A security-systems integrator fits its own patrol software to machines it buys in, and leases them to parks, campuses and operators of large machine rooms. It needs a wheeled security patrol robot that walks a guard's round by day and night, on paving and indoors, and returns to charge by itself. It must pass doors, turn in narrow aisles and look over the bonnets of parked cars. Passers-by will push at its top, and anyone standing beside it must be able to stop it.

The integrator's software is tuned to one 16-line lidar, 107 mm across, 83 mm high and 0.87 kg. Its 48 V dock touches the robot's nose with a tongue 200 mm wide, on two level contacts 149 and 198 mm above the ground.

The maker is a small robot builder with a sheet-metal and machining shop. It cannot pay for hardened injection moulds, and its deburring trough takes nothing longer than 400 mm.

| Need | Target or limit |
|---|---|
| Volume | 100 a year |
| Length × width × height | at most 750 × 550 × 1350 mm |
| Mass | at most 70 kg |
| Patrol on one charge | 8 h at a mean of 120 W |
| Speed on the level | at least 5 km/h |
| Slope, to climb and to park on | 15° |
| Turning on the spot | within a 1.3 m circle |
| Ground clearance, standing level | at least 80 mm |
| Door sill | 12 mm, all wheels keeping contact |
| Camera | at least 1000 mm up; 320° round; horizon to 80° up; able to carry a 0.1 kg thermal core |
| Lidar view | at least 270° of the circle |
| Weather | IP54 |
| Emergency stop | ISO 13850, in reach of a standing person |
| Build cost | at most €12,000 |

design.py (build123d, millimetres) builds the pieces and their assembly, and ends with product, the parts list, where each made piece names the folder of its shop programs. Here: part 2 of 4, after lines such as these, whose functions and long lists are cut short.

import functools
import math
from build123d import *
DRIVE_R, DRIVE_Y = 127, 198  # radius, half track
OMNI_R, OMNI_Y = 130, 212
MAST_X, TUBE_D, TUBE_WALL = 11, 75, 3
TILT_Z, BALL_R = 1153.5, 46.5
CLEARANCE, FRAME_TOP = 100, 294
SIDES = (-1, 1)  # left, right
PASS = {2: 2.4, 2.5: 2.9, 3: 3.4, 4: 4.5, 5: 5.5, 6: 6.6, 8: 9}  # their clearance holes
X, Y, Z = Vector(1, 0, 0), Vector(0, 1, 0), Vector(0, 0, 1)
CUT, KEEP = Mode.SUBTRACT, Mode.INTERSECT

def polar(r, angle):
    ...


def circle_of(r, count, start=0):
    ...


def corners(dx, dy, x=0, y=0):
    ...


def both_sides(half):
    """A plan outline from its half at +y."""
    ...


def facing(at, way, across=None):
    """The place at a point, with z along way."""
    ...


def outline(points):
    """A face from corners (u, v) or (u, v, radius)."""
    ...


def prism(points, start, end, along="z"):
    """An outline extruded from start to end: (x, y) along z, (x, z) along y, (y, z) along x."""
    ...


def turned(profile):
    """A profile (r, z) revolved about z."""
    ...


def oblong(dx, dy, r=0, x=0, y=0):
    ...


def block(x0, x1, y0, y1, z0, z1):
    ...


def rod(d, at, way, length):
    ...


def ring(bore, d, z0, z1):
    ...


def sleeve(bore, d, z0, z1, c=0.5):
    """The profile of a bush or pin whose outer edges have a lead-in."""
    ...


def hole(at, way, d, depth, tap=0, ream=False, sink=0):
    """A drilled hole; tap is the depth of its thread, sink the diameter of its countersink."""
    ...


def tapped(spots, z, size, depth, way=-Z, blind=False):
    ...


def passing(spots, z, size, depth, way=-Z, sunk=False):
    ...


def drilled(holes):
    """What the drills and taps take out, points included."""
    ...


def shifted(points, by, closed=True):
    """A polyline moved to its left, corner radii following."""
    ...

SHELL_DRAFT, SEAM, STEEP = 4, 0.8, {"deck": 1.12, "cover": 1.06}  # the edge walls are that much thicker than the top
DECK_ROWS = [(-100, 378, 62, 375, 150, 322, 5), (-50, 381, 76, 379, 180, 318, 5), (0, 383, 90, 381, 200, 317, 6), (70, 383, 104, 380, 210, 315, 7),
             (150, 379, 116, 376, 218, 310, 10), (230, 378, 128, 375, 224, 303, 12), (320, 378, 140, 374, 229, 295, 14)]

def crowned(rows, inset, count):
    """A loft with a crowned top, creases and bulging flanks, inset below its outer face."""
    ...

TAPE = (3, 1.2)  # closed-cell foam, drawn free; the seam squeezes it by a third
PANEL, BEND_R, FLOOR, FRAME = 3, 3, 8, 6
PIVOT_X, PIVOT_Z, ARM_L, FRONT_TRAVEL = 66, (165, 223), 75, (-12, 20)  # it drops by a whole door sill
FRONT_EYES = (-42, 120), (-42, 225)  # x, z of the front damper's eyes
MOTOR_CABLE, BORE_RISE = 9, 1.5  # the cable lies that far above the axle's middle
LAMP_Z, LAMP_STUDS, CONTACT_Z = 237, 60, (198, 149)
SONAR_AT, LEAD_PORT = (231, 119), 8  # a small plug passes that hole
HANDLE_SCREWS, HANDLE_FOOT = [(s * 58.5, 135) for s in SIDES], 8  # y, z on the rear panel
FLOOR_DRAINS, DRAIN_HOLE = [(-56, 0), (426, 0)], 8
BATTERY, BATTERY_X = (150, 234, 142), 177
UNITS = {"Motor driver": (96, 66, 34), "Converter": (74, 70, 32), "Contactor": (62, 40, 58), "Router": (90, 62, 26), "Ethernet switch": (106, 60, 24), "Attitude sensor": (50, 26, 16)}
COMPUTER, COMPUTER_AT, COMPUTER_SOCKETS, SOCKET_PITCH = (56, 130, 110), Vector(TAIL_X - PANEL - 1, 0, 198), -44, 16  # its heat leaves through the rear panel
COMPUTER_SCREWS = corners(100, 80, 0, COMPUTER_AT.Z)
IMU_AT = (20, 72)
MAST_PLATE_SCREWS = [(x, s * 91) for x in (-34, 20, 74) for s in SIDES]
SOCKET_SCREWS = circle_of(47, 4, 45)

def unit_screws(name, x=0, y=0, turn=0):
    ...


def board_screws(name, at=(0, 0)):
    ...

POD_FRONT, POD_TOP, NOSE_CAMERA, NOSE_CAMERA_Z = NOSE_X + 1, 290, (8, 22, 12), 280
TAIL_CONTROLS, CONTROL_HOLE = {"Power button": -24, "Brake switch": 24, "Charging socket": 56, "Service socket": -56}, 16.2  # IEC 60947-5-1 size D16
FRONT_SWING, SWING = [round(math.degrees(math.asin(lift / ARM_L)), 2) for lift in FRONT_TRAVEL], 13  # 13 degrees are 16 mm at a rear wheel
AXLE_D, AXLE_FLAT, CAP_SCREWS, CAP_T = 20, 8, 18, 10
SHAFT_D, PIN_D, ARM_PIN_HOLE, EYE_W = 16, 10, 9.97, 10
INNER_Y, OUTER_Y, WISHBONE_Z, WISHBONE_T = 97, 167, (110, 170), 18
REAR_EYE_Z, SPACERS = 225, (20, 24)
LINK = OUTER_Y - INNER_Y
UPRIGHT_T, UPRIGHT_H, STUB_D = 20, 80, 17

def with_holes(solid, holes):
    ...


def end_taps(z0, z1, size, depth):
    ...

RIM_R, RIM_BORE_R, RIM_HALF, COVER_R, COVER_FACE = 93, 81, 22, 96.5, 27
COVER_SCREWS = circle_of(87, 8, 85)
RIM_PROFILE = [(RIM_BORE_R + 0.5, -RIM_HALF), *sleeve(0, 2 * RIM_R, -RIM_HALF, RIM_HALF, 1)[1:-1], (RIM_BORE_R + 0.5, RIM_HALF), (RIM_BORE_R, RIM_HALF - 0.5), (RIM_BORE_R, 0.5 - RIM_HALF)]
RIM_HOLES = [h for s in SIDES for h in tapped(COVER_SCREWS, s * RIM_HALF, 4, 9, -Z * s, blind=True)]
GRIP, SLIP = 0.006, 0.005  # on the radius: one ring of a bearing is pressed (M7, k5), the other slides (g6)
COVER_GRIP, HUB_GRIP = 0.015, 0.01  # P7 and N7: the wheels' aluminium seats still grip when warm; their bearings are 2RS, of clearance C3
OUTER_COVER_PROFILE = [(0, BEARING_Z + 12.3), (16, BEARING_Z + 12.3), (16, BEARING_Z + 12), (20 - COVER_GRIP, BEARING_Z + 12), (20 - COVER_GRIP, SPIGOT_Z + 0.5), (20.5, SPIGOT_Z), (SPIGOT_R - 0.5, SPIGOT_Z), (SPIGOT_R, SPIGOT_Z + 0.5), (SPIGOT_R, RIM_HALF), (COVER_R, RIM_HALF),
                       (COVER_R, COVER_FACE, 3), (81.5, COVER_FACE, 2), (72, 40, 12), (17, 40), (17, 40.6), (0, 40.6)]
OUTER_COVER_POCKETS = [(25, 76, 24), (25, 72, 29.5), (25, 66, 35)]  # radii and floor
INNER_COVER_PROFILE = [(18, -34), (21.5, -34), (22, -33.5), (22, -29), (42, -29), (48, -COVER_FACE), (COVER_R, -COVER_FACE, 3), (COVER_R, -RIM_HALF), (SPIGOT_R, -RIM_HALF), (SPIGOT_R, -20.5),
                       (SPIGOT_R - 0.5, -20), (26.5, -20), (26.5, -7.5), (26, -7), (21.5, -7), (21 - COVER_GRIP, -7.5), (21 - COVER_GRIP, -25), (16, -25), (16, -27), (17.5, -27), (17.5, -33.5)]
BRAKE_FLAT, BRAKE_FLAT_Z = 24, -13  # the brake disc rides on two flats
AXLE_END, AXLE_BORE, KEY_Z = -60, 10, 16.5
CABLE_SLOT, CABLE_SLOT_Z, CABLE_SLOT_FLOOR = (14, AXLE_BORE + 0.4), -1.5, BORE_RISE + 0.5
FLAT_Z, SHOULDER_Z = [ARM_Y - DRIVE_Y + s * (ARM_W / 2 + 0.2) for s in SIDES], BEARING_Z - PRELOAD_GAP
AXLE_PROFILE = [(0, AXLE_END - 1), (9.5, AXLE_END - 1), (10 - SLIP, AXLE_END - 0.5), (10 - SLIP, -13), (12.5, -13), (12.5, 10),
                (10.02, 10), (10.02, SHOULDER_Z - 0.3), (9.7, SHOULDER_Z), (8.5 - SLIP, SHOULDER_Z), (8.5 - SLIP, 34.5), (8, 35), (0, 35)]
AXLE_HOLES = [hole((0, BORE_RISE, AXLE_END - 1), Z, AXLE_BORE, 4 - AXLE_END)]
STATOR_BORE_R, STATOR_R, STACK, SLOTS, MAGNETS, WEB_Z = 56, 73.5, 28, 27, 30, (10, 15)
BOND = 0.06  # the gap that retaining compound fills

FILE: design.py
CARRIER_PROFILE = [(52, -14), (STATOR_BORE_R - 0.5, -14), (STATOR_BORE_R - BOND, -13.5), (STATOR_BORE_R - BOND, 14), (57.5, 14), (57.5, WEB_Z[1]), (16, WEB_Z[1]), (16, SHOULDER_Z), (10.3, SHOULDER_Z), (10, SHOULDER_Z - 0.3), (10, 10.5), (10.5, WEB_Z[0]), (52, WEB_Z[0])]
BRAKE_SCREWS, READER_SCREWS = circle_of(42, 3, 0), [(-40, -7), (-40, 7)]
LEAD_HOLES, TERMINAL_Z = [(0, 22.5, 12), (-11, 20, 5.5)], (-5.5, 7.5)  # for the phases and for the sensors: x, y, diameter
CARRIER_HOLES = passing(BRAKE_SCREWS, WEB_Z[1], 4, 5) + tapped(READER_SCREWS, WEB_Z[1], 3, 5) + [hole((x, y, WEB_Z[1]), -Z, d, 6) for x, y, d in LEAD_HOLES]
TYRE_W, TREAD_BLOCKS = 56, 24


def make_rim():
    return with_holes(turned(RIM_PROFILE), RIM_HOLES)


def wheel_cover_holes(side):
    return passing(COVER_SCREWS, side * COVER_FACE, 4, COVER_FACE - RIM_HALF, -Z * side, sunk=True)


def make_outer_cover():
    with BuildPart() as cover:
        add(turned(OUTER_COVER_PROFILE))
        add([ring(2 * r0, 2 * r1, 0, floor) for r0, r1, floor in OUTER_COVER_POCKETS], mode=CUT)
        add(drilled(wheel_cover_holes(1)), mode=CUT)
    return cover.part


def make_inner_cover():
    with BuildPart() as cover:
        add(turned(INNER_COVER_PROFILE))
        add([block(-30, 30, s * BRAKE_FLAT, s * 30, BRAKE_FLAT_Z, 0) for s in SIDES], mode=CUT)
        add(drilled(wheel_cover_holes(-1)), mode=CUT)
    return cover.part


def make_motor_axle():
    with BuildPart() as axle:
        add(turned(AXLE_PROFILE))
        add(block(-12, 12, -AXLE_FLAT, -12, *FLAT_Z), mode=CUT)
        add(prism(oblong(*CABLE_SLOT[::-1], CABLE_SLOT[1] / 2, 0, CABLE_SLOT_Z), CABLE_SLOT_FLOOR, 15, "y"), mode=CUT)
        add(prism(oblong(5, 12, 2.5, 0, KEY_Z), 7, 15, "y"), mode=CUT)  # DIN 6885 key 5 x 5 x 12
        add(drilled(AXLE_HOLES), mode=CUT)
    return axle.part


def make_stator_carrier():
    with BuildPart() as carrier:
        add(turned(CARRIER_PROFILE))
        add(block(-2.5, 2.5, 0, 12.3, 0, 30), mode=CUT)
        add(drilled(CARRIER_HOLES), mode=CUT)
    return carrier.part


# ---------------------------------------------------------------- omni wheel; z runs outward, each roller's z along its axle
ROLLERS, LARGE_AT, SMALL_AT, OMNI_TURN = 12, 102, 121, -4
HUB_HALF, DISC_T, DISC_R, BRACKET_T, TAB, BRACKET_SCREW = 15, 4, 72, 5, (50, 58), 65
# A large roller's pin lies on a lug of each neighbouring bracket, and lifts out alone
LUG_HALF, LUG_FLOOR, LUG_SCREW, LUG_REACH = 16.8, (3, 7), 20, (95, 107.5)
ROLLER_PIN, PIN_FLAT_Z, LARGE_HALF, CORE = (8, 46.8), LUG_HALF - 0.1, 15.8, (8.3, 14, 2 * LUG_HALF - 0.6)
SMALL_PIN, SMALL_ENDS, SMALL_CORE, CLIP_Z, CLIP = (5, 30.4), (3, 12.8), (5.2, 8, 10.3), 13.3, (4, 9, 0.7)  # DIN 6799: groove, outside, thickness
CLIP_GROOVE = 0.76  # DIN 6799 size 4: 0.74 to 0.79 wide
CLIP_FLANKS = CLIP_Z + CLIP[2] - CLIP_GROOVE, CLIP_Z + CLIP[2]
ROLLER_PIN_PROFILE, SMALL_PIN_PROFILE = (sleeve(0, d, -length / 2, length / 2, 0.3) for d, length in (ROLLER_PIN, SMALL_PIN))
ROLLER_PIN_HOLES = [hole((0, LUG_FLOOR[0], s * LUG_SCREW), -Y, 3, 7.5, tap=7.5) for s in SIDES]
HUB_PROFILE = [(18, -HUB_HALF), *sleeve(0, 58, -HUB_HALF, HUB_HALF)[1:-1], (18, HUB_HALF), (17.5 - HUB_GRIP, HUB_HALF - 0.5), (17.5 - HUB_GRIP, 0.5 - HUB_HALF)]
HUB_SCREWS, HUB_CAP_SCREWS = circle_of(23.5, 4, 45), circle_of(42, 3, 15)
HUB_HOLES = [h for s in SIDES for h in tapped(HUB_SCREWS, s * HUB_HALF, 4, 10, -Z * s, blind=True)]
STUB_SEAT = OUTER_Y + UPRIGHT_T / 2 - OMNI_Y
STUB_ENDS, STUB_TAP = (STUB_SEAT - UPRIGHT_T, HUB_HALF), (5, 10)
STUB_PROFILE = [(0, STUB_ENDS[0]), (8, STUB_ENDS[0]), (8.52, STUB_ENDS[0] + 1), (8.52, STUB_SEAT), (11.2, STUB_SEAT), (11.2, -HUB_HALF), (8.5, -HUB_HALF), (8.5, HUB_HALF - 0.5), (8, HUB_HALF), (0, HUB_HALF)]
BRACKET_OUTLINE = both_sides([(TAB[0], HUB_HALF + DISC_T - 0.5, 1), (TAB[1], HUB_HALF + DISC_T - 0.5, 1), (TAB[1], HUB_HALF), (74.5, HUB_HALF), (74.5, 22, 1),
                              (112, 26.5, 18), (128, 7, 12)])
BRACKET_WINDOW = oblong(19, 22, 7, 82)


def roller_place(turn, at):
    return Rot(0, 0, turn) * Pos(at, 0, 0) * Rot(-90, 0, 0)


def bay(side):
    """From a bracket to the middle of the large roller beside it."""
    return Rot(0, -side * 180 / ROLLERS, 0) * Pos(LARGE_AT, 0, 0)


def bracket_holes():
    lugs = [hole((bay(s) * Pos(0, LUG_FLOOR[1], -s * LUG_SCREW)).position, -Y, PASS[3], LUG_FLOOR[1] - LUG_FLOOR[0] + 1) for s in SIDES]
    taps = [hole((BRACKET_SCREW, s * HUB_HALF, 0), -Y * s, 4, 10, tap=8) for s in SIDES]
    return lugs + taps + [hole((SMALL_AT, 0, BRACKET_T / 2), -Z, SMALL_PIN[0] - 0.03, BRACKET_T + 1, ream=True)]


def bracket_blank():
    ledge, tip = -ROLLER_PIN[0] / 2, LUG_REACH[1] - LARGE_AT
    section = [(-20, ledge), (ledge, ledge), (ledge, LUG_FLOOR[0], 0.8), (tip, LUG_FLOOR[0]), (tip, LUG_FLOOR[1]), (-20, LUG_FLOOR[1])]
    with BuildPart() as blank:
        with BuildSketch():
            add(outline(BRACKET_OUTLINE))
            add(outline(BRACKET_WINDOW), mode=CUT)
        extrude(amount=BRACKET_T / 2, both=True)
        add(rod(9, (BRACKET_SCREW, -HUB_HALF, 0), Y, 2 * HUB_HALF))
        add([bay(s) * prism(section, *sorted((-s * LUG_HALF, -s * 30))) & block(LUG_REACH[0], SMALL_AT, -10, 10, 0, s * 20) for s in SIDES])
        roots = [e for e in blank.edges() if abs(e.center().Y) <= LUG_FLOOR[1] + 0.1 and LUG_REACH[0] - 1 < e.center().X < SMALL_AT]
        fillet([e for e in roots if abs(abs(e.center().Z) - BRACKET_T / 2) < 0.01], 0.5)
    return blank.part


def make_roller_bracket():
    return with_holes(bracket_blank(), bracket_holes())


def ribbed(at, start, end, ribs, groove):
    """The crown of a roller whose axle lies at that radius: it follows the wheel's circle."""
    crown, step = lambda z: math.sqrt(OMNI_R ** 2 - z ** 2) - at, (end - start + groove) / ribs
    points = []
    for k in range(ribs):
        a, b = start + k * step, start + (k + 1) * step - groove
        points += [(crown(a) - groove, a - groove / 4), (crown(a), a), (crown(b), b), (crown(b) - groove, b + groove / 4)]
    return points[1:-1]


def make_large_roller():
    hollow = [(24.5, LARGE_HALF), (14, LARGE_HALF - 2), (CORE[1] / 2, LARGE_HALF - 2)]
    return turned([(r, -z) for r, z in hollow[::-1]] + ribbed(LARGE_AT, -LARGE_HALF, LARGE_HALF, 4, 2) + hollow)


def make_roller_pin():
    with BuildPart() as pin:
        add(turned(ROLLER_PIN_PROFILE))
        add([block(-5, 5, LUG_FLOOR[0], 5, s * PIN_FLAT_Z, s * 30) for s in SIDES], mode=CUT)
        add(drilled(ROLLER_PIN_HOLES), mode=CUT)
    return pin.part


def make_roller_core():
    return ring(*CORE[:2], -CORE[2] / 2, CORE[2] / 2)


def make_small_axle():
    with BuildPart() as axle:
        add(turned(SMALL_PIN_PROFILE))
        add([ring(CLIP[0], CLIP[1], *sorted(s * z for z in CLIP_FLANKS)) for s in SIDES], mode=CUT)
    return axle.part


def make_small_core():
    return ring(*SMALL_CORE[:2], -SMALL_CORE[2] / 2, SMALL_CORE[2] / 2)


def make_small_roller():
    profile = [(SMALL_CORE[1] / 2, SMALL_ENDS[0]), *ribbed(SMALL_AT, *SMALL_ENDS, 2, 1), (SMALL_CORE[1] / 2, SMALL_ENDS[1])]
    return turned([(r, z - sum(SMALL_ENDS) / 2) for r, z in profile])


def make_hub_disc():
    with BuildPart() as disc:
        with BuildSketch():
            Circle(DISC_R)
            Circle(15.5, mode=CUT)
            with PolarLocations(sum(TAB) / 2, ROLLERS):
                Rectangle(TAB[1] - TAB[0] + 0.4, BRACKET_T + 0.4, mode=CUT)
            for spots, size in ((HUB_SCREWS + circle_of(BRACKET_SCREW, ROLLERS), 4), (HUB_CAP_SCREWS, 3)):
                with Locations(*spots):
                    Circle(PASS[size] / 2, mode=CUT)
            with Locations(*[(-x, -y) for x, y in HUB_CAP_SCREWS]):
                Circle(5.5, mode=CUT)  # the driver reaches the cap's screws through these
        extrude(amount=DISC_T / 2, both=True)
    return disc.part


def make_omni_hub():
    return with_holes(turned(HUB_PROFILE), HUB_HOLES)


def make_stub_axle():
    return with_holes(turned(STUB_PROFILE), end_taps(*STUB_ENDS, *STUB_TAP))


def make_hub_cap():
    base, top, r = HUB_HALF + DISC_T, 29, DISC_R + 1

    def dome(inset):
        return turned([(0, base), (r - inset, base), (r - inset, 24 - inset, 2.6 - inset), (34, top - inset, 250), (0, top - inset)])

    petal = [(16, 0, 13), (*polar(100, -22), 0), (*polar(100, 22), 0)]
    with BuildPart() as grooves:  # six loops leave a star between them
        with BuildSketch(Plane.XY.offset(base + 3)):
            with PolarLocations(0, 6, 30):
                add(outline(petal))
                add(outline(shifted(petal, 1.6)), mode=CUT)
        extrude(amount=10)
        add(dome(0.8), mode=CUT)
    with BuildPart() as cap:
        add(dome(0))
        add(dome(2.2), mode=CUT)
        add(grooves.part, mode=CUT)
        add([rod(8, (x, y, base), Z, 7.5) for x, y in HUB_CAP_SCREWS])
        add([rod(4, (x, y, base), Z, 6.5) for x, y in HUB_CAP_SCREWS], mode=CUT)
    return cap.part


# ---------------------------------------------------------------- mast; its pieces are drawn about its axis
PLATE, MAST_PLATE_T, TUBE_R = 5, 8, TUBE_D / 2
SOCKET_Z = FRAME_TOP + MAST_PLATE_T
PLUG_R, PLUG_LIP, PLUG_SCREW_Z, FOOT_SCREW_Z = TUBE_R - TUBE_WALL - 0.35, 3, -11, (25, 55)
LIDAR_Z, STRUT_L, LIDAR_D = 670.5, 85, 107
CAGE = STRUT_L / 2 + PLATE
HEAD_BASE_Z = 975
LOWER_TUBE, UPPER_TUBE = (SOCKET_Z + 10, LIDAR_Z - CAGE - PLUG_LIP), (LIDAR_Z + CAGE + PLUG_LIP, HEAD_BASE_Z - PLUG_LIP)
RADIALS, PLUG_SCREWS, LIDAR_SCREWS = (60, 180, 300), circle_of(27, 3, 0), circle_of(45.5, 3, 60)
STRUTS, CABLE_X, CABLE_PORT, PORT_D, BUSH_D = [(0, -64), (0, 64), (78, 0)], 63, 77, 16, 14
HARNESS = dict(zip(("stop", "network", "supply", "audio", "usb"), zip((4, 3.5, 4, 3.5, 4), circle_of(3.9, 5, 36))))  # each cable's diameter and place
SOCKET_R = TUBE_R - TUBE_WALL - 0.15  # this joint is dry, so that the mast comes off
SOCKET_PROFILE = [(20, 0), (55.5, 0), (56, 0.5), (56, 9.5), (55.5, 10), (SOCKET_R, 10), (SOCKET_R, 67), (SOCKET_R - 1, 68), (24, 68), (24, 10), (20, 10)]
PLUG_PROFILE = [(20, -20), (PLUG_R - 1, -20), (PLUG_R, -19), (PLUG_R, -PLUG_LIP), (TUBE_R, -PLUG_LIP), (TUBE_R, -0.5), (TUBE_R - 0.5, 0), (20, 0)]
COLLAR_RING_Z, COLLAR_CORD = 412, 2
STRUT_PROFILE, STRUT_TAP = sleeve(0, 10, 0, STRUT_L), (5, 10)


def radial_holes(r, z, thread):
    return [hole((*polar(r, a), z), polar(-1, a), *((5, 15, 15) if thread else (PASS[5], TUBE_WALL + 1))) for a in RADIALS]


SOCKET_HOLES = passing(SOCKET_SCREWS, 0, 8, 10, Z) + [h for z in FOOT_SCREW_Z for h in radial_holes(SOCKET_R, z, True)]
PLUG_HOLES = tapped(PLUG_SCREWS, 0, 5, 13, blind=True) + radial_holes(PLUG_R, PLUG_SCREW_Z, True)
MAST_PLATE_HOLES = tapped([(MAST_X + x, y) for x, y in SOCKET_SCREWS], MAST_PLATE_T, 8, MAST_PLATE_T) + tapped(unit_screws("Attitude sensor", *IMU_AT), MAST_PLATE_T, 4, MAST_PLATE_T)
PLUG_PLATE_HOLES = passing(PLUG_SCREWS, PLATE, 5, PLATE, sunk=True)


def tube_holes(side):
    """The lower tube is side -1. The harness leaves by the large hole, into the bridge."""
    far = [SOCKET_Z + z for z in FOOT_SCREW_Z] if side < 0 else [HEAD_BASE_Z + PLUG_SCREW_Z]
    return [h for z in (*far, LIDAR_Z + side * (CAGE - PLUG_SCREW_Z)) for h in radial_holes(TUBE_R, z, False)] + [hole((TUBE_R, 0, LIDAR_Z + side * CABLE_PORT), -X, PORT_D, 6)]


def make_mast_plate():
    with BuildPart() as plate:
        with BuildSketch():
            add(outline(oblong(129, 200, 6, 19.5)))
            with Locations((MAST_X, 0)):
                Circle(20, mode=CUT)
            with Locations(*MAST_PLATE_SCREWS):
                Circle(3, mode=CUT)
        extrude(amount=MAST_PLATE_T)
        add(drilled(MAST_PLATE_HOLES), mode=CUT)
    return plate.part


def make_mast_socket():
    return with_holes(turned(SOCKET_PROFILE), SOCKET_HOLES)


def make_lower_tube():
    return with_holes(ring(TUBE_D - 2 * TUBE_WALL, TUBE_D, *LOWER_TUBE), tube_holes(-1))


def make_upper_tube():
    return with_holes(ring(TUBE_D - 2 * TUBE_WALL, TUBE_D, *UPPER_TUBE), tube_holes(1))


def make_tube_plug():
    return with_holes(turned(PLUG_PROFILE), PLUG_HOLES)


def make_mast_collar():
    with BuildPart() as collar:
        add(turned([(TUBE_R + 0.15, 378), (44.5, 378), (44.5, 388, 2), (42.5, 390), (42.5, 429, 2), (TUBE_R + 0.15, 429)]))
        add(prism([(-10, 430), (2, 419, 6), (50, 419), (50, 430)], -50, 50, "y"), mode=CUT)
        add(Pos(-MAST_X, 0, 0) * crowned(DECK_ROWS, -SEAM, 12), mode=CUT)
        add(ring(TUBE_D, TUBE_D + 1.6 * COLLAR_CORD, COLLAR_RING_Z - 1.4, COLLAR_RING_Z + 1.4), mode=CUT)  # squeezes its O-ring by 20%
    return collar.part


def make_collar_seal():
    with BuildPart() as seal:
        add(Pos(MAST_X, 0, 0) * ring(81, 81 + 2 * TAPE[0], 370, 390))
        add(crowned(DECK_ROWS, -SEAM, 12), mode=KEEP)
        add(crowned(DECK_ROWS, TAPE[1] - SEAM, 12), mode=CUT)
    return seal.part


def make_lidar_plate():
    with BuildPart() as plate:
        with BuildSketch():
            Circle(LIDAR_D / 2 - 0.5)
            SlotCenterToCenter(2 * STRUTS[1][1], 14, rotation=90)
            add(outline(oblong(84.5, 29, 6, 42.25)))
            for spots, d in ((STRUTS, PASS[5]), (LIDAR_SCREWS, 5), ([(0, 0)], 30), ([(CABLE_X, 0)], BUSH_D)):
                with Locations(*spots):
                    Circle(d / 2, mode=CUT)
        extrude(amount=PLATE)
        add(drilled(PLUG_PLATE_HOLES), mode=CUT)
    return plate.part


def make_lidar_strut():
    return with_holes(turned(STRUT_PROFILE), end_taps(0, STRUT_L, *STRUT_TAP))


CUP_END, WINDOW_HALF, BRIDGE_X, BRIDGE_HALF, SEAT_X = -91.5, 23.5, 88, 18, 5
CUP_OUTSIDE = [(0, CUP_END), (40, CUP_END), (40, -71, 4), (56.5, -55.5, 4), (56.5, -WINDOW_HALF), (0, -WINDOW_HALF)]
CUP_INSIDE = [(0, CUP_END), (TUBE_R, CUP_END), (TUBE_R, -70), (54, -54.4), (54, 0), (0, 0)]
CUP_SCREWS = [(s * 44.5, -59) for s in SIDES]
# Where a screw's pocket leaves the skin at a flat angle, its lip is cut back to 1 mm thick
LIP_CUT, CUP_LIPS = (14, 5), [(15, -43)]  # length and width; for each pair of screws the x of the lip, and the angle of the skin's normal above level


def split_half(whole, outside, screws, side, lips=()):
    """The front (-1) or rear half of a cover, with bosses for screws that enter from behind."""
    with BuildPart() as bosses:
        add([rod(8, (-70, y, z), X, 140) for y, z in screws])
        add(outside, mode=KEEP)
    with BuildPart() as half:
        add([whole, bosses.part])
        add(block(side * 0.15, side * 100, -100, 100, -200, 1200), mode=KEEP)
        for y, z in screws:
            add([rod(2.3, (0, y, z), -X, 11), rod(3.2, (0, y, z), X, SEAT_X), rod(6, (SEAT_X, y, z), X, 70)], mode=CUT)
        for (y, z), (x, angle) in zip(screws[1::2], lips):
            slot = prism(oblong(*LIP_CUT, LIP_CUT[1] / 2, x + LIP_CUT[0] / 2), 0, 8)
            add([facing((0, s * y, z), (0, *polar(s, s * angle)), X) * slot for s in SIDES], mode=CUT)
    return half.part


def lidar_cover(side):
    def bridge(inset):
        with BuildPart() as solid:
            add(prism([(25, inset - 90), (BRIDGE_X - inset, inset - 90, 20 - inset), (BRIDGE_X - inset, -0.3), (25, -0.3)], inset - BRIDGE_HALF, BRIDGE_HALF - inset, "y"))
            fillet([e for e in solid.edges() if abs(e.center().Y) > 1 and e.center().X > 26 and e.center().Z < -1], 5 - inset)
        return solid.part

    with BuildPart() as cover:
        add([turned(CUP_OUTSIDE), bridge(0)])
        add([turned(CUP_INSIDE), bridge(2.5)], mode=CUT)
        add(prism(oblong(22, PLATE + 1, 2, 0, PLATE / 2 - CAGE), -70, 70, "y"), mode=CUT)  # the plate's lugs
    return split_half(cover.part, turned([(0, -70.4), (39, -70.4), (55.3, -55), (55.3, -50), (0, -50)]), CUP_SCREWS, side, CUP_LIPS)


def make_lidar_front_cover():
    return lidar_cover(-1)


def make_lidar_rear_cover():
    return lidar_cover(1)


def make_lidar_drain_cover():
    """The lower rear cover: rain that enters round the window leaves under the grommet."""
    with BuildPart() as cover:
        add(lidar_cover(1))
        add([rod(4, (x, y, CUP_END - 1), Z, 8) for x, y in corners(18, 20, 54)], mode=CUT)
    return cover.part


# ---------------------------------------------------------------- head
HEAD_TOP, LENS_Z, PORT_Z, RING_R = 1096, 1051, 1072, 58
HEAD_LINE = [(41.3, 910), (41.3, 946), (55, 958, 3), (63, 1012, 60), (69.3, 1050, 100), (69.5, 1088, 4), (62.5, HEAD_TOP)]
HEAD_SCREWS = [(s * y, z) for y, z in ((45, 957), (56, 1027), (61.5, 1080.5)) for s in SIDES]
HEAD_LIPS = [(10, -50), (24.5, -10), (22, 0)]
PORTS, MICROPHONE_PORT = range(15, 360, 30), 165
SPEAKER_Z, SPEAKER_X, SPEAKER_D = 1002, 53, 32
STOP_PLACE, STOP_PANEL = facing((*polar(64.5, 45), 1007), polar(1, 45), Z), 3.3  # in palm's reach, as ISO 13850 asks
CHIN_SEAM, CHIN_LOW, SLIT_Z = [(-80, 1011), (-42, 1011), (-35, 1019), (35, 1019), (42, 1011), (80, 1011)], 953, 1033
# The carrier inside
POST_L, STANDOFF_L, DECK_T = 70, 30, 4
HEAD_DECK_Z = HEAD_BASE_Z + PLATE + POST_L
RING_Z = HEAD_DECK_Z + DECK_T + STANDOFF_L
POSTS, RING_POSTS = [polar(44, a) for a in (64, 208, 296)], circle_of(53, 4, 45)
CAMERA_SCREWS = [(43.5, -5.5), (43.5, 5.5)]
PAN_GEARS, PAN_MOTOR_TURN = (0.8, 17, 68), 135  # module, teeth
PAN_MOTOR_AT = polar(PAN_GEARS[0] * sum(PAN_GEARS[1:]) / 2, PAN_MOTOR_TURN)
PAN_MOTOR_SCREWS = [(PAN_MOTOR_AT[0] + x, PAN_MOTOR_AT[1] + y) for x, y in circle_of(23 / math.sqrt(2), 4)]  # NEMA 11
WEB_TOP, YOKE_Z, PAN_GEAR_Z = 1094, 1099, 1060
RING_PROFILE = [(16.5, 1077), (22.5, 1077), (23, 1077.5), (23, RING_Z), (RING_R - 0.5, RING_Z), (RING_R, RING_Z + 0.5), (RING_R, HEAD_TOP + 0.2), (62.3, HEAD_TOP + 0.2), (62.3, HEAD_TOP + 1.7),
                (54, 1111), (52.7, 1111), (52.7, WEB_TOP), (19, WEB_TOP), (18.5 - GRIP, WEB_TOP - 0.5), (18.5 - GRIP, WEB_TOP - 14), (16.5, WEB_TOP - 14)]
PAN_END, PAN_STOP_R, STOP_PIN, STOP_SEAT = 177.5, 47, (2, 10), 6
DRAINS, DRAIN_Z, MOAT = (-20, 20), WEB_TOP - 1.5, (38, 44, 2.5)  # rain gathers in a groove and leaves at the back: radii, depth
DOWELS, DOWEL = [polar(34, PAN_MOTOR_TURN + s * 105) for s in SIDES], (4, 40)  # they set the pan gears' distance
DOWEL_SLOT, DOWEL_SLOT_TURN = (5, DOWEL[0] + 0.02), PAN_MOTOR_TURN - 90  # the second dowel's slot points at the first
RING_HOLES = ([hole((x, y, RING_Z), Z, 4, 8.2, tap=7.1) for x, y in RING_POSTS] + [hole((PAN_STOP_R, 0, WEB_TOP), -Z, STOP_PIN[0] + 0.1, STOP_SEAT)]
              + [hole((*polar(RING_R, a), DRAIN_Z), polar(-1, a), 4, 17) for a in DRAINS] + [hole((x, y, RING_Z), Z, DOWEL[0] - 0.03, 6.2, ream=True) for x, y in DOWELS])
SPINDLE_PROFILE = [(8, PAN_GEAR_Z), (12, PAN_GEAR_Z), (12.5 - SLIP, PAN_GEAR_Z + 0.5), (12.5 - SLIP, WEB_TOP),
                   (14.2, WEB_TOP), (14.2, WEB_TOP + 1), (44, WEB_TOP + 1), (44, YOKE_Z), (8.5, YOKE_Z), (8, YOKE_Z - 0.5)]
YOKE_SCREWS = corners(60, 40)
SPINDLE_HOLES = passing(YOKE_SCREWS, WEB_TOP + 1, 3, 4, Z, sunk=True) + [hole((-44, 0, YOKE_Z - 2), X, STOP_PIN[0] + 0.1, STOP_SEAT)]
PAN_GEAR_PROFILE = [(12.52, 0), (PAN_GEARS[0] * (PAN_GEARS[2] / 2 + 1), 0), (PAN_GEARS[0] * (PAN_GEARS[2] / 2 + 1), 6), (19, 6), (19, 16), (14.2, 16), (14.2, 20), (12.9, 20), (12.52, 19.6)]
HOME_AT, HOME_LEAD = (22, 0), polar(33, PAN_MOTOR_TURN + 180)
SLIP_RING, SLIP_CAP, SLIP_STUB = (15.8, 36), (20, 4), (8, HEAD_DECK_Z - 3)  # body and cap: diameter, length; stub: diameter, lower end
PAN_GEAR_HOLES = [hole((19, 0, 11), -X, 4, 7.5, tap=7.5), hole((*HOME_AT, 0), Z, 4.1, 2)]
PAN_PINION_PROFILE = [(5.03 / 2, 0), (PAN_GEARS[0] * (PAN_GEARS[1] / 2 + 1), 0), (PAN_GEARS[0] * (PAN_GEARS[1] / 2 + 1), 9), (5.03 / 2, 9)]
HEAD_BASE_HOLES = PLUG_PLATE_HOLES + tapped(board_screws("Head board"), PLATE, 3, PLATE)
HEAD_DECK_HOLES = [hole((*at, DECK_T), -Z, d, DECK_T + 1, ream=True) for at, d in ((DOWELS[0], DOWEL_SLOT[1]), (PAN_MOTOR_AT, 22))]


def head_body(inset, low=HEAD_LINE[0][1], high=HEAD_TOP):
    line = shifted(HEAD_LINE, inset, closed=False)
    return turned([(0, line[0][1]), *line, (0, line[-1][1])]) & block(-80, 80, -80, 80, low, high)


@functools.cache
def head_shell():
    with BuildPart() as seams:  # between crown, camera band and chin
        flank = [CHIN_SEAM[1], (-33, CHIN_LOW), (33, CHIN_LOW), CHIN_SEAM[-2]]  # the chin's flanks lie back
        add(prism([CHIN_SEAM[0], *flank, CHIN_SEAM[-1], *shifted(CHIN_SEAM, 1.5, closed=False)[::-1]], -80, 80, "y"))
        add([block(-80, 80, -80, 80, PORT_Z + 1, PORT_Z + 2), block(-80, 0, -24, 24, SLIT_Z, SLIT_Z + 1.2)])
        add(head_body(1), mode=CUT)
    with BuildPart() as head:
        add(head_body(0))
        add([head_body(3, 947), rod(TUBE_D, (0, 0, 900), Z, 60), rod(2 * RING_R + 0.4, (0, 0, RING_Z), Z, 20), seams.part], mode=CUT)
        add(rod(SPEAKER_D + 3, (SPEAKER_X, 0, SPEAKER_Z), X, 20) & head_body(1.5))
        add(rod(SPEAKER_D - 5, (SPEAKER_X, 0, SPEAKER_Z), X, 20) & head_body(2.9), mode=CUT)
        add([rod(2.5, (SPEAKER_X, y, SPEAKER_Z + z), X, 20) for y, z in [(0, 0)] + circle_of(5, 6) + circle_of(10, 12)], mode=CUT)
        add([rod(5.5, (*polar(62, a), PORT_Z), polar(1, a), 12) for a in PORTS], mode=CUT)
        add([rod(8, (*polar(RING_R + 0.2, a), DRAIN_Z), polar(1, a), 15) & head_body(1.2) for a in DRAINS])  # spouts
        add([rod(4.5, (*polar(RING_R - 1, a), DRAIN_Z), polar(1, a), 15) for a in DRAINS], mode=CUT)
        add(STOP_PLACE * rod(29, (0, 0, 0), -Z, 8))
        add([STOP_PLACE * rod(CONTROL_HOLE, (0, 0, 1), -Z, 5), STOP_PLACE * rod(24.5, (0, 0, -STOP_PANEL), -Z, 10)], mode=CUT)
        add([rod(16.6, (*polar(60, a), LENS_Z), polar(1, a), 15) for a in range(0, 360, 90)], mode=CUT)
    return head.part


def head_half(side):
    with BuildPart() as half:
        add(split_half(head_shell(), head_body(1.5), HEAD_SCREWS, side, HEAD_LIPS))
        add(rod(2 * RING_R + 0.4, (0, 0, RING_Z - 0.2), Z, 20), mode=CUT)
    return half.part


def make_head_front():
    return head_half(-1)


def make_head_rear():
    return head_half(1)


def make_head_base():
    with BuildPart() as base:
        with BuildSketch():
            Circle(52)
            Circle(14, mode=CUT)
            with Locations(*POSTS):
                Circle(PASS[5] / 2, mode=CUT)
        extrude(amount=PLATE)
        add(drilled(HEAD_BASE_HOLES), mode=CUT)
    return base.part


def make_head_deck():
    with BuildPart() as deck:
        with BuildSketch():
            RectangleRounded(96, 96, 19)
            for spots, d in ((POSTS, PASS[5]), (RING_POSTS, PASS[4]), (PAN_MOTOR_SCREWS, 3), ([HOME_LEAD], LEAD_PORT), ([(0, 0)], PORT_D)):
                with Locations(*spots):
                    Circle(d / 2, mode=CUT)
            with PolarLocations(0, 4), Locations(*CAMERA_SCREWS):
                Circle(PASS[3] / 2, mode=CUT)
            with Locations(DOWELS[1]):
                SlotOverall(*DOWEL_SLOT, rotation=DOWEL_SLOT_TURN, mode=CUT)
        extrude(amount=DECK_T)
        add(drilled(HEAD_DECK_HOLES), mode=CUT)
    return deck.part


def make_trim_ring():
    with BuildPart() as trim:
        add(turned(RING_PROFILE))
        add(ring(2 * MOAT[0], 2 * MOAT[1], WEB_TOP - MOAT[2], WEB_TOP), mode=CUT)
        add(drilled(RING_HOLES), mode=CUT)
    return trim.part


def make_pan_spindle():
    return with_holes(turned(SPINDLE_PROFILE), SPINDLE_HOLES)


def toothed(profile, module, teeth, start, end):
    """A turned blank with 20 degree involute teeth; one tooth points to +x."""
    pitch_r, angle = module * teeth / 2, math.radians(20)
    base_r, root_r, tip_r = pitch_r * math.cos(angle), pitch_r - 1.25 * module, pitch_r + 1.2 * module

    def flank(r, side):
        roll = math.acos(min(1, base_r / r))
        tooth = (math.pi / 2 - 0.08) / teeth + math.tan(angle) - angle - math.tan(roll) + roll
        return Vector(*polar(r, side * (180 / teeth - math.degrees(tooth))))

    low = max(base_r, root_r + 0.1 * module)
    edges = [Edge.make_line(flank(r, -1), flank(r, 1)) for r in (root_r, tip_r)]
    for s in SIDES:
        edges += [Edge.make_line(flank(root_r, s), flank(low, s)), Edge.make_three_point_arc(*(flank(r, s) for r in (low, (low + tip_r) / 2, tip_r)))]
    with BuildPart() as gear:
        add(turned(profile))
        with BuildSketch(Plane.XY.offset(start)), PolarLocations(0, teeth, 180 / teeth):
            add(Face(Wire(edges)))
        extrude(amount=end - start, dir=Z, mode=CUT)
    return gear.part


def make_pan_gear():
    return with_holes(toothed(PAN_GEAR_PROFILE, PAN_GEARS[0], PAN_GEARS[2], 0, 6), PAN_GEAR_HOLES)


def make_pan_pinion():
    return toothed(PAN_PINION_PROFILE, *PAN_GEARS[:2], 0, 9)


# ---------------------------------------------------------------- turret; drawn about the crossing of its axes
BALL_HALF, CHEEK, BALL_WALL, YOKE_LOW = 30, 34, 2.5, YOKE_Z - TILT_Z
# The mechanism inside
TILT_GEARS, TILT_BEARING, TILT_MOTOR_Y, TRUNNION_FLAT = (0.5, 17, 73), 24, -11.5, 3.2
TILT_RANGE, PEG_AT, PEG_D = (-10, 90), 30, 6  # the ball finds its zero where its pegs end their grooves
GUTTER = [(0, -47.5), (45, -51), (45, YOKE_LOW), (49.5, YOKE_LOW), (49.5, -46.5), (20, -44)]  # drains the bowl under the ball, past the spindle's flange
LENS_RING, LENS_RING_X = (26, 1.5), -39.5

TILT_MOTOR_X = TILT_GEARS[0] * sum(TILT_GEARS[1:]) / 2
TILT_MOTOR_SCREWS = [(TILT_MOTOR_X + 8, s * 8) for s in SIDES]  # NEMA 8
BALL_SCREWS, CAMERA_EAR_X, CAMERA_EARS = [(0, s * 36) for s in SIDES], -24, 20
TILT_GEAR_PROFILE = [(0, 17), (TILT_GEARS[0] * (TILT_GEARS[2] / 2 + 1), 17), (TILT_GEARS[0] * (TILT_GEARS[2] / 2 + 1), 22), (5.2, 22), (5.2, TILT_BEARING), (4 + GRIP / 2, TILT_BEARING), (4 + GRIP / 2, CHEEK - 0.4), (3.6, CHEEK), (0, CHEEK)]
TRUNNION_PROFILE = [(2.25, 21), (5.2, 21), *TILT_GEAR_PROFILE[4:-1], (2.25, CHEEK)]
TILT_PINION_PROFILE = [(4.03 / 2, 0), (TILT_GEARS[0] * (TILT_GEARS[1] / 2 + 1), 0), (TILT_GEARS[0] * (TILT_GEARS[1] / 2 + 1), 7), (4.03 / 2, 7)]


def turret_body(inset):
    with BuildPart() as solid:
        with BuildSketch(Plane.XZ):
            with BuildLine():
                r = BALL_R - inset
                Polyline((0, r), (0, YOKE_LOW), (52 - inset, YOKE_LOW), (52 - inset, -42))
                TangentArc((r, 0), (52 - inset, -42), tangent=(0.06, -1))
                RadiusArc((0, r), (r, 0), r)
            make_face()
        revolve(axis=Axis.Z)
    return solid.part


def trunnion_flat(play=0):
    return block(-6, 6, TRUNNION_FLAT + play, 6, BALL_HALF, CHEEK + 1)


def make_yoke_half():
    gap = BALL_HALF + 0.6
    with BuildPart() as yoke:
        add(turret_body(0))
        add(block(-60, 60, 0, 60, -60, 60), mode=KEEP)
        add([block(-60, 60, 0, gap, -28, 60), Solid.make_sphere(BALL_R + 0.8) & block(-60, 60, -1, gap, -60, 60)], mode=CUT)
        add(turret_body(2.2) & block(-60, 60, CHEEK, 60, -60, 60), mode=CUT)
        add(rod(10.4, (0, TILT_BEARING + 5.1, 0), Y, 3))  # bears on the inner ring
        add(Rot(-90, 0, 0) * rod(8.2, (0, 0, TILT_BEARING), Z, 11).cut(trunnion_flat(0.1).moved(Pos(0, 0, 0.2))), mode=CUT)
        add(prism([(0, YOKE_LOW), (40, YOKE_LOW), (40, YOKE_LOW + 12), (30, YOKE_LOW + 12), (12, YOKE_LOW + 4), (0, YOKE_LOW + 4)], -4, 4, "x"), mode=CUT)  # cable way
        add(rod(SLIP_CAP[0] + 1, (0, 0, YOKE_LOW), Z, SLIP_CAP[1] + 0.4), mode=CUT)
        add(prism([*GUTTER, *((-x, z) for x, z in GUTTER[:0:-1])], 0, 2, "y"), mode=CUT)
        add([rod(4, (x, y, YOKE_LOW), Z, 8) for x, y in YOKE_SCREWS], mode=CUT)
        add(Rot(-90, 0, 0) * ring(11, 13, BALL_R - 1.1, 50), mode=CUT)
        sweep_angle = TILT_RANGE[1] - TILT_RANGE[0] - 1
        with BuildSketch(Plane.XZ.offset(-gap)):
            SlotArc(Edge.make_circle(PEG_AT, start_angle=270 - sweep_angle / 2, end_angle=270 + sweep_angle / 2), PEG_D + 0.6)
        extrude(amount=2.2, dir=Y, mode=CUT)
    return yoke.part


def drum(inset):
    return Rot(90, 0, 0) * Solid.make_sphere(BALL_R - inset) & block(inset - 43, 60, inset - BALL_HALF, BALL_HALF - inset, -60, 60)


def ball_half(side):
    with BuildPart() as ball:
        add(drum(0))
        add(drum(BALL_WALL), mode=CUT)
        add([rod(21, (0, s * (TILT_BEARING - 1.2), 0), Y * s, 5) for s in SIDES])
        add([Rot(0, -sum(TILT_RANGE) / 2, 0) * rod(PEG_D, (0, s * (BALL_HALF - 1), -PEG_AT), Y * s, 3.3) for s in SIDES])
        add(block(8, 50, TILT_MOTOR_Y - 3, TILT_MOTOR_Y, -50, 50) & drum(1))  # the motor's bulkhead
        add([rod(7, (CAMERA_EAR_X, 0, s * CAMERA_EARS), -X, 25) & drum(1) for s in SIDES] + [rod(32, (-41, 0, 0), X, 4.5)])
        add(rod(LENS_RING[0] + 1.6 * LENS_RING[1], (LENS_RING_X - 1, 0, 0), X, 2), mode=CUT)  # squeezes its O-ring by 20%
        add(rod(31, (-44, 0, 0), X, 1.8), mode=CUT)  # the lens surround
        add([rod(16 + 2 * BOND, (0, s * TILT_BEARING, 0), Y * s, 5) for s in SIDES] + [rod(13.5, (0, -40, 0), Y, 80), rod(26.4, (-35, 0, 0), -X, 20)], mode=CUT)
        add(prism(oblong(45.8, 15.4, 7.7, TILT_MOTOR_X - 15), TILT_MOTOR_Y - 3, TILT_MOTOR_Y, "y"), mode=CUT)  # the motor slides here to set the mesh
        add([rod(d, (x, y, z), -Y, 20) for x, z in TILT_MOTOR_SCREWS for d, y in ((PASS[2], TILT_MOTOR_Y), (5.5, -20))], mode=CUT)
        add([rod(2.3, (CAMERA_EAR_X, 0, s * CAMERA_EARS), -X, 9) for s in SIDES], mode=CUT)
    return split_half(ball.part, drum(1), BALL_SCREWS, side)


def make_ball_front():
    return ball_half(-1)


def make_ball_rear():
    return ball_half(1)


def make_ball_seal():
    with BuildPart() as seal:
        add(drum(0.2))
        add(drum(BALL_WALL), mode=CUT)
        add(block(-0.25, 0.25, -40, 40, 8.1, 50), mode=KEEP)
    return seal.part


def make_tilt_gear():
    with BuildPart() as gear:
        add(toothed(TILT_GEAR_PROFILE, TILT_GEARS[0], TILT_GEARS[2], 17, 22))
        add(trunnion_flat(), mode=CUT)
    return gear.part


def make_trunnion():
    with BuildPart() as trunnion:
        add(turned(TRUNNION_PROFILE))
        add(trunnion_flat(), mode=CUT)
    return trunnion.part


def make_tilt_pinion():
    return toothed(TILT_PINION_PROFILE, *TILT_GEARS[:2], 0, 7)


# ---------------------------------------------------------------- bought parts, to their catalogue sizes
HEADS = {"ISO4762": {2: (3.8, 2, 1.5), 2.5: (4.5, 2.5, 2), 3: (5.5, 3, 2.5), 4: (7, 4, 3), 5: (8.5, 5, 4), 6: (10, 6, 5), 8: (13, 8, 6)},
         "ISO7380": {3: (5.7, 1.65, 2), 4: (7.6, 2.2, 2.5), 5: (9.5, 2.75, 3)}, "ISO10642": {3: (6.72, 1.86, 2), 4: (8.96, 2.48, 2.5), 5: (11.2, 3.1, 3)},
         "ISO4026": {4: (4, 0, 2)}, "TAPPING": {2.9: (5.5, 2.4, 2)}}  # head diameter, height, key
BEARINGS = {"6004": (20, 42, 12), "6203": (17, 40, 12), "6003": (17, 35, 10), "6805": (25, 37, 7), "688": (8, 16, 5)}


def hexagon(flats, z0, z1):
    return prism(circle_of(flats / math.sqrt(3), 6), z0, z1)


def joined(solids, less=()):
    with BuildPart() as unit:
        add(solids)
        if less:
            add(less, mode=CUT)
    return unit.part


def make_screw(standard, d, length):
    (across, high, key), r = HEADS[standard][d], d / 2
    head = {"ISO10642": [(r, -high), (across / 2, 0)], "ISO4026": [(r, 0)], "ISO7380": [(r, 0), (across / 2, 0), (across / 2, 0.15 * high), (0.36 * across, 0.72 * high), (0.2 * across, high)]}.get(
        standard, [(r, 0), (across / 2, 0), (across / 2, 0.9 * high), (0.45 * across, high)])
    top, tip = head[-1][1], (0.3, 2.3) if standard == "TAPPING" else (0.77 * r, 0.23 * r)
    return joined(turned([(0, -length), (tip[0], -length), (r, tip[1] - length), *head, (0, top)]), [hexagon(key, top - 0.55 * key, top + 1)])


def make_nut(d, flats, high, collar=0):
    return joined([hexagon(flats, 0, high), rod(0.9 * flats, (0, 0, 0), Z, high + collar)], [rod(d, (0, 0, 0), Z, 20)])


def make_bearing_ring(number, outer):
    bore, across, wide = BEARINGS[number]
    race = bore + 0.32 * (across - bore)
    return turned(sleeve(race + 0.4, across, 0, wide, 0.3)) if outer else ring(bore, race, 0, wide)


def make_pin(d, length):
    return turned(sleeve(0, d, 0, length, d / 10))


def make_bush(bore, length):
    return joined([ring(bore + 0.06, bore + 2, 1 - length, 0), ring(bore + 0.06, bore + 8, 0, 1)])


def make_clip():
    groove, across, thick = CLIP
    return joined(ring(groove, across, 0, thick), [prism(both_sides([(0, 1.7), (3, 1.7), (5, 1.5)]), 0, thick)])


def make_standoff(d, flats, length, stud=0):
    taps = [rod(d, (0, 0, length), -Z, min(10, length - 2))] + [rod(d, (0, 0, 0), Z, 10)] * (not stud)
    return joined([hexagon(flats, 0, length)] + ([rod(d, (0, 0, 0), -Z, stud)] if stud else []), taps)


def make_mast_grommet():
    """Bent to the wall of the tube, whose axis is z; each cable has a hole of its own."""
    flanges = rod(PORT_D + 2.4, (20, 0, 0), X, 30) & ring(TUBE_D - 2 * TUBE_WALL - 3, TUBE_D + 3, -10, 10)
    wall = ring(TUBE_D - 2 * TUBE_WALL, TUBE_D, -10, 10) - rod(PORT_D, (20, 0, 0), X, 30)
    return joined(flanges, [wall, *(rod(d, (20, y, -x), X, 30) for d, (x, y) in HARNESS.values())])


TERMINAL_BARREL = (5.7, 11)  # beside and above the ring's middle


def make_ring_terminal():
    x, top = TERMINAL_BARREL
    return joined([ring(3.2, 7, 0, 0.8), block(2.5, x, -1.5, 1.5, 0, 0.8), block(x - 0.8, x, -1.5, 1.5, 0, 4), rod(4, (x, 0, top), -Z, 8)])


def make_nose_camera():
    lens = Rot(0, -90, 0) * turned([(0, -1.5), (3.5, -1.5), (3.5, -0.8), (1.5, -0.1, 4), (0, -0.1)])
    return joined([joined(prism(oblong(*NOSE_CAMERA[1:], 3.9), 0, NOSE_CAMERA[0], "x"), [rod(9, (0, 0, 0), X, 1)]), lens])


def make_drain_valve():
    return joined([rod(DRAIN_HOLE - 0.1, (0, 0, 0), Z, FLOOR - 0.5), rod(12, (0, 0, 0), -Z, 1.5)], [rod(5, (0, 0, 0), Z, FLOOR)])


def make_handle():
    half = HANDLE_SCREWS[1][0]
    with BuildPart() as handle:
        add(prism([(-half - 9, 0), (half + 9, 0), (half + 4, 42, 18), (-half - 4, 42, 18)], -10, 10, "y"))
        add(prism([(8 - half, 0), (half - 8, 0), (half - 8, 30, 10), (8 - half, 30, 10)], -10, 10, "y"), mode=CUT)
        add([rod(d, (s * half, 0, z), Z, 50) for s in SIDES for d, z in ((PASS[6], 0), (11, HANDLE_FOOT))], mode=CUT)
    return handle.part


def make_tyre():
    side = [(RIM_R, RIM_HALF), (COVER_R + 0.3, RIM_HALF), (COVER_R + 0.3, 25), (108, TYRE_W / 2 + 0.5, 25), (123, 23.5, 8), (DRIVE_R, 10, 40)]
    with BuildPart() as groove:  # one slanting cut of the tread
        add(prism([(-8, 3), (-4, 3), (3, 14), (3, 30), (-2, 30), (-2, 15)], 105, 130, "x"))
        add(prism([(124, 0), (131, 0), (131, 31), (108, 31), (121, 19), (124, 9)], -10, 10, "y"), mode=KEEP)
    with BuildPart() as tyre:
        add(turned(both_sides(side)))
        add(ring(2 * DRIVE_R - 5, 270, -1.2, 1.2), mode=CUT)
        add([Rot(0, 0, 180 * (k + 0.3) / TREAD_BLOCKS) * Rot(180 * k, 0, 0) * groove.part for k in range(2 * TREAD_BLOCKS)], mode=CUT)
    return tyre.part


def make_stator():
    with BuildPart() as stack:
        with BuildSketch():
            Circle(STATOR_R)
            Circle(STATOR_BORE_R, mode=CUT)
            with PolarLocations(0, SLOTS, 180 / SLOTS):
                add(outline(both_sides([(59.5, 3.9), (71, 5.2), (71.5, 1), (75, 1)])), mode=CUT)
        extrude(amount=STACK / 2, both=True)
    return stack.part


def make_windings():
    coil = prism(oblong(13.4, STACK + 8, 4.5), 60, 70.5, "x") - block(59, 72, -3.2, 3.2, -STACK / 2, STACK / 2)
    return joined([ring(117, 122, STACK / 2 + 1.2, STACK / 2 + 3)] + [Rot(0, 0, 360 * k / SLOTS) * coil for k in range(SLOTS)])


def make_hall_board():
    return joined([ring(116, 140, STACK / 2 + 4, STACK / 2 + 5.2) & prism([(0, 0), polar(90, 65), polar(90, 115)], 0, 30), block(-6, 6, 59, 64, STACK / 2 + 5, STACK / 2 + 9)])


def make_magnet_ring():
    return joined(ring(2 * STATOR_R + 1.2, 2 * RIM_BORE_R - 0.1, -15, 15), [Rot(0, 0, 360 * k / MAGNETS) * block(70, 77, -0.6, 0.6, -15, 15) for k in range(MAGNETS)])


BRAKE_DISC = (-12.4, -8.4)


def make_brake_body():
    return joined(ring(57, 102, -18, WEB_Z[0]), [ring(50, 90, BRAKE_DISC[0] - 0.1, BRAKE_DISC[1] + 0.1), ring(50, 94, -4.4, -4)] + [rod(4, (x, y, WEB_Z[0]), -Z, 9) for x, y in BRAKE_SCREWS])


def make_brake_disc():
    return joined(rod(88, (0, 0, BRAKE_DISC[0]), Z, 4), [rod(53.1, (0, 0, -20), Z, 20) & block(-30, 30, -BRAKE_FLAT - 0.03, BRAKE_FLAT + 0.03, -20, 0)])


def make_encoder_reader():
    return joined(prism(oblong(13, 22, 1.5, -38.5), WEB_Z[1], 26), [rod(d, (x, y, z), Z, 20) for x, y in READER_SCREWS for d, z in ((PASS[3], 10), (6, 22.5))])


def make_lead_terminal():
    """An elbow that turns the cores out of the axle, and the block in which they are spliced."""
    elbow = Pos(0, BORE_RISE, TERMINAL_Z[0] + 4.8) * Rot(-90, 0, 0) * turned([(0, -4.8), (4.8, -4.8, 4.7), (4.8, 14), (0, 14)])
    return joined([elbow, block(-12, 12, 14, 25, TERMINAL_Z[0] - 0.3, TERMINAL_Z[1])])


def swing(front):
    return FRONT_SWING if front else [-SWING, SWING]


def eye_distance(front, angle):
    """The length of a damper with its arms turned by that angle."""
    arm, low, high = ((ARM_L, 0), *FRONT_EYES) if front else ((LINK, 0), (OUTER_Y, WISHBONE_Z[0]), (INNER_Y, REAR_EYE_Z))
    return (Vector(high) - Vector(low) + Vector(arm) - Vector(arm).rotate(Axis.Z, angle)).length


def damper_sizes(front):
    """Between the eyes: shut, at ride height, open."""
    return sorted(eye_distance(front, a) for a in (0, *swing(front)))


SPRING_SEATS, PISTON = (19, 22), 5  # from the lower and the upper eye
BUMP_RUBBER = (16, 12)  # takes the last 5 mm of a front wheel's rise
REAR_BUMP_RUBBER, REAR_GUIDE = (16, 25), 37.5  # a rear damper's rod guide meets its rubber for the last 10 mm of the stroke


def damper_eye(z):
    return Pos(0, 0, z) * Rot(0, 90, 0) * turned(sleeve(PIN_D + 0.08, 18, -EYE_W / 2, EYE_W / 2))


def make_damper_rod(front):
    top = damper_sizes(front)[0] - 14
    return joined([damper_eye(0), turned([(0, 7), (4.4, 7), (4.4, SPRING_SEATS[0] - 4), (13, SPRING_SEATS[0] - 1.5), (13, SPRING_SEATS[0]), (9, SPRING_SEATS[0]), (9, SPRING_SEATS[0] + 3),
                                          (3, SPRING_SEATS[0] + 3), (3, top - PISTON), (6.5, top - PISTON), (6.5, top), (0, top)])])


def make_damper_body(front):
    shut, ride, wide = damper_sizes(front)
    top, seat = ride - 14, ride - SPRING_SEATS[1]
    low = top - PISTON - (wide - shut)
    end = low - (5 if front else REAR_GUIDE)
    return joined([damper_eye(ride), turned([(3.03, end), (8.5, end), (8.5, seat), (13, seat), (13, seat + 5), (8.5, seat + 6), (8.5, ride - 12), (4.4, ride - 11.2), (4.4, ride - 7), (0, ride - 7), (0, top), (6.53, top), (6.53, low), (3.03, low)])])


def make_damper_spring(front):
    return ring(19.5, 25.5, 0, damper_sizes(front)[1] - sum(SPRING_SEATS))


def make_bump_rubber(front):
    d, length = BUMP_RUBBER if front else REAR_BUMP_RUBBER
    return turned(sleeve(6, d, 0, length, 2))


def make_battery():
    top = BATTERY[2]
    sockets = [prism(oblong(22, 18, 2, 50, s * 45), top, top + 20) for s in SIDES]  # power and data
    bow = prism(oblong(126, 68, 12, 0, top), -8, 8, "y") - prism(oblong(110, 54, 6, 0, top), -8, 8, "y")
    return joined([prism(oblong(*BATTERY[:2], 6), 0, top), *sockets, *(Pos(0, s * 85, 0) * bow for s in SIDES)])


def socket_row(count):
    return [(k - (count - 1) / 2) * SOCKET_PITCH for k in range(count)]


def computer_holes(d):
    return [rod(d, (1, y, z - COMPUTER_AT.Z), -X, 9) for y, z in COMPUTER_SCREWS]


def make_computer():
    depth, width, high = COMPUTER
    return joined(prism(oblong(width, high, 3), -depth, 0, "x"), computer_holes(4) + [prism(oblong(10, 12, 0, COMPUTER_SOCKETS, y), high / 2 - 2, high / 2) for y in socket_row(7)])


def make_thermal_pad():
    return joined(prism(oblong(COMPUTER[1] - 10, COMPUTER[2] - 10, 3), 0, 1, "x"), computer_holes(6))


def make_unit(name, fins=0, sockets=0, top_sockets=0):
    """A cased unit with a flange at each end, cooling fins or sockets on top, and sockets along its side."""
    length, width, high = UNITS[name]
    with BuildPart() as unit:
        add([prism(oblong(length, width, 3), 0, 3), prism(oblong(length - 20, width, 3), 0, high)])
        add([rod(PASS[4], (x, y, 0), Z, 3) for x, y in unit_screws(name)], mode=CUT)
        for k in range(fins):
            add(prism(oblong(length, 3, 0, 0, (k - (fins - 1) / 2) * 6), high - 6, high), mode=CUT)
        for x in socket_row(sockets):
            add(prism(oblong(12, 10, 0, x, 12), width / 2 - 2, width / 2, "y"), mode=CUT)
        for x in socket_row(top_sockets):
            add(prism(oblong(12, 30, 0, x), high - 2, high), mode=CUT)
    return unit.part


def make_amber_lamp():
    with BuildPart() as lamp:
        with BuildSketch():
            SlotOverall(184, 30)
        extrude(amount=6)
        fillet(lamp.edges().group_by(Axis.Z)[-1], 3.5)
        add([rod(4, (s * LAMP_STUDS, 0, 0), -Z, 10) for s in SIDES] + [rod(9, (0, 0, 0), -Z, 8)])
    return lamp.part


def make_stud_unit(face, high, thread, length):
    """A lamp, sensor, button or socket that a nut holds in one hole."""
    return turned([(0, -length), (thread / 2, -length), (thread / 2, 0), (face / 2, 0), (face / 2, high, 1), (face / 2 - 2, high), (face / 2 - 2, high - 0.5), (face / 4, high + 0.7, 5), (0, high + 0.7)])


def make_brake_switch():
    return joined(make_stud_unit(19, 2, 16, 28), [prism(oblong(6, 1.6), -12, 3)])  # with the slot for its key


def make_stop_button():
    return turned([(0, -14), (6, -14), (6, -9.5), (8, -9.5), (8, 0), (10, 0), (10, 5), (7, 5), (7, 13), (15, 13), (15, 26, 5), (0, 27)])


def make_stop_contacts():
    return joined(prism(oblong(17.8, 17.8, 2), -28, -9.5), [rod(12, (0, 0, -14), Z, 5)])


LIDAR_H = 83


def make_lidar():
    r, low, high = LIDAR_D / 2, STRUT_L / 2 - WINDOW_HALF, STRUT_L / 2 + WINDOW_HALF - 4
    body = turned([(0, 0), (r, 0), (r, low), (r - 0.6, low), (r - 0.6, high), (r, high), (r, LIDAR_H, 2), (0, LIDAR_H)])
    return joined([body, rod(10, (-6, 0, 0), -Z, 10)], [rod(4, (x, y, 0), Z, 8) for x, y in LIDAR_SCREWS])


def make_surround_camera():
    up = LENS_Z - HEAD_DECK_Z
    lens = Pos(0, 0, up) * Rot(0, 90, 0) * turned([(0, 58), (8, 58), (8, 72), (6, 72), (6, 71.5), (3.5, 74.5, 5), (0, 74.5)])
    return joined([block(48.5, 59, -11, 11, up - 11, up + 11), block(39.5, 50, -10, 10, -7, 0), lens], [rod(3, (x, y, 0), -Z, 7) for x, y in CAMERA_SCREWS])


def make_stepper(side, length, holes, screw, pilot, shaft):
    can = prism([(i * (side / 2 - a), j * (side / 2 - b)) for i, j in ((1, 1), (-1, 1), (-1, -1), (1, -1)) for a, b in ((0, 2), (2, 0))[::i * j]], -length, 0)
    return joined([can, rod(pilot, (0, 0, 0), Z, 1.5)], [rod(shaft + 0.06, (0, 0, -20), Z, 30), rod(side / 2 + 0.4, (0, 0, -16.1), Z, 10.2)] + [rod(screw, (x, y, 0), -Z, 3) for x, y in corners(holes, holes)])


def make_stepper_rotor(side, shaft, reach):
    return joined([rod(shaft, (0, 0, -19.5), Z, 19.5 + reach), rod(side / 2, (0, 0, -16), Z, 10)])


def make_slip_ring():
    low = YOKE_Z - SLIP_RING[1]
    return joined([rod(SLIP_RING[0], (0, 0, low), Z, SLIP_RING[1]), rod(SLIP_CAP[0], (0, 0, YOKE_Z), Z, SLIP_CAP[1])],
                  [rod(SLIP_STUB[0] + 0.1, (0, 0, low), Z, 3), rod(11.1, (0, 0, low + 3), Z, 28)])


def make_slip_ring_core():
    return joined([rod(SLIP_STUB[0], (0, 0, SLIP_STUB[1]), Z, 25), rod(11, (0, 0, YOKE_Z - SLIP_RING[1] + 3.05), Z, 27.9)])


def make_grommet(bore, d, wall):
    return joined(ring(bore, d + 2, -1, wall + 1), [ring(d, d + 4, 0, wall)])


def make_zoom_camera():
    lens = Rot(0, -90, 0) * turned([(0, 30), (13, 30), (13, 43), (11, 43), (9, 41), (4, 42.3, 12), (0, 42.3)])
    return joined([prism(oblong(28, 28, 3), -36, 6, "x"), prism(oblong(9, 2 * CAMERA_EARS + 8, 3), CAMERA_EAR_X, CAMERA_EAR_X + 2, "x"), lens], [rod(3.2, (-30, 0, s * CAMERA_EARS), X, 10) for s in SIDES])


# ---------------------------------------------------------------- where each copy sits, in the order of assembly
# Every screw in metal is set with threadlocker, which also seals the floor's tapped holes; it is not listed as a join
PLACES, BODIES, JOINS, JOINTS, LOOPS, STOPS, SPRINGS, BENDS, DRIVES, COUPLES, WHEELS = {}, {"chassis": []}, [], [], [], [], [], [], [], [], []
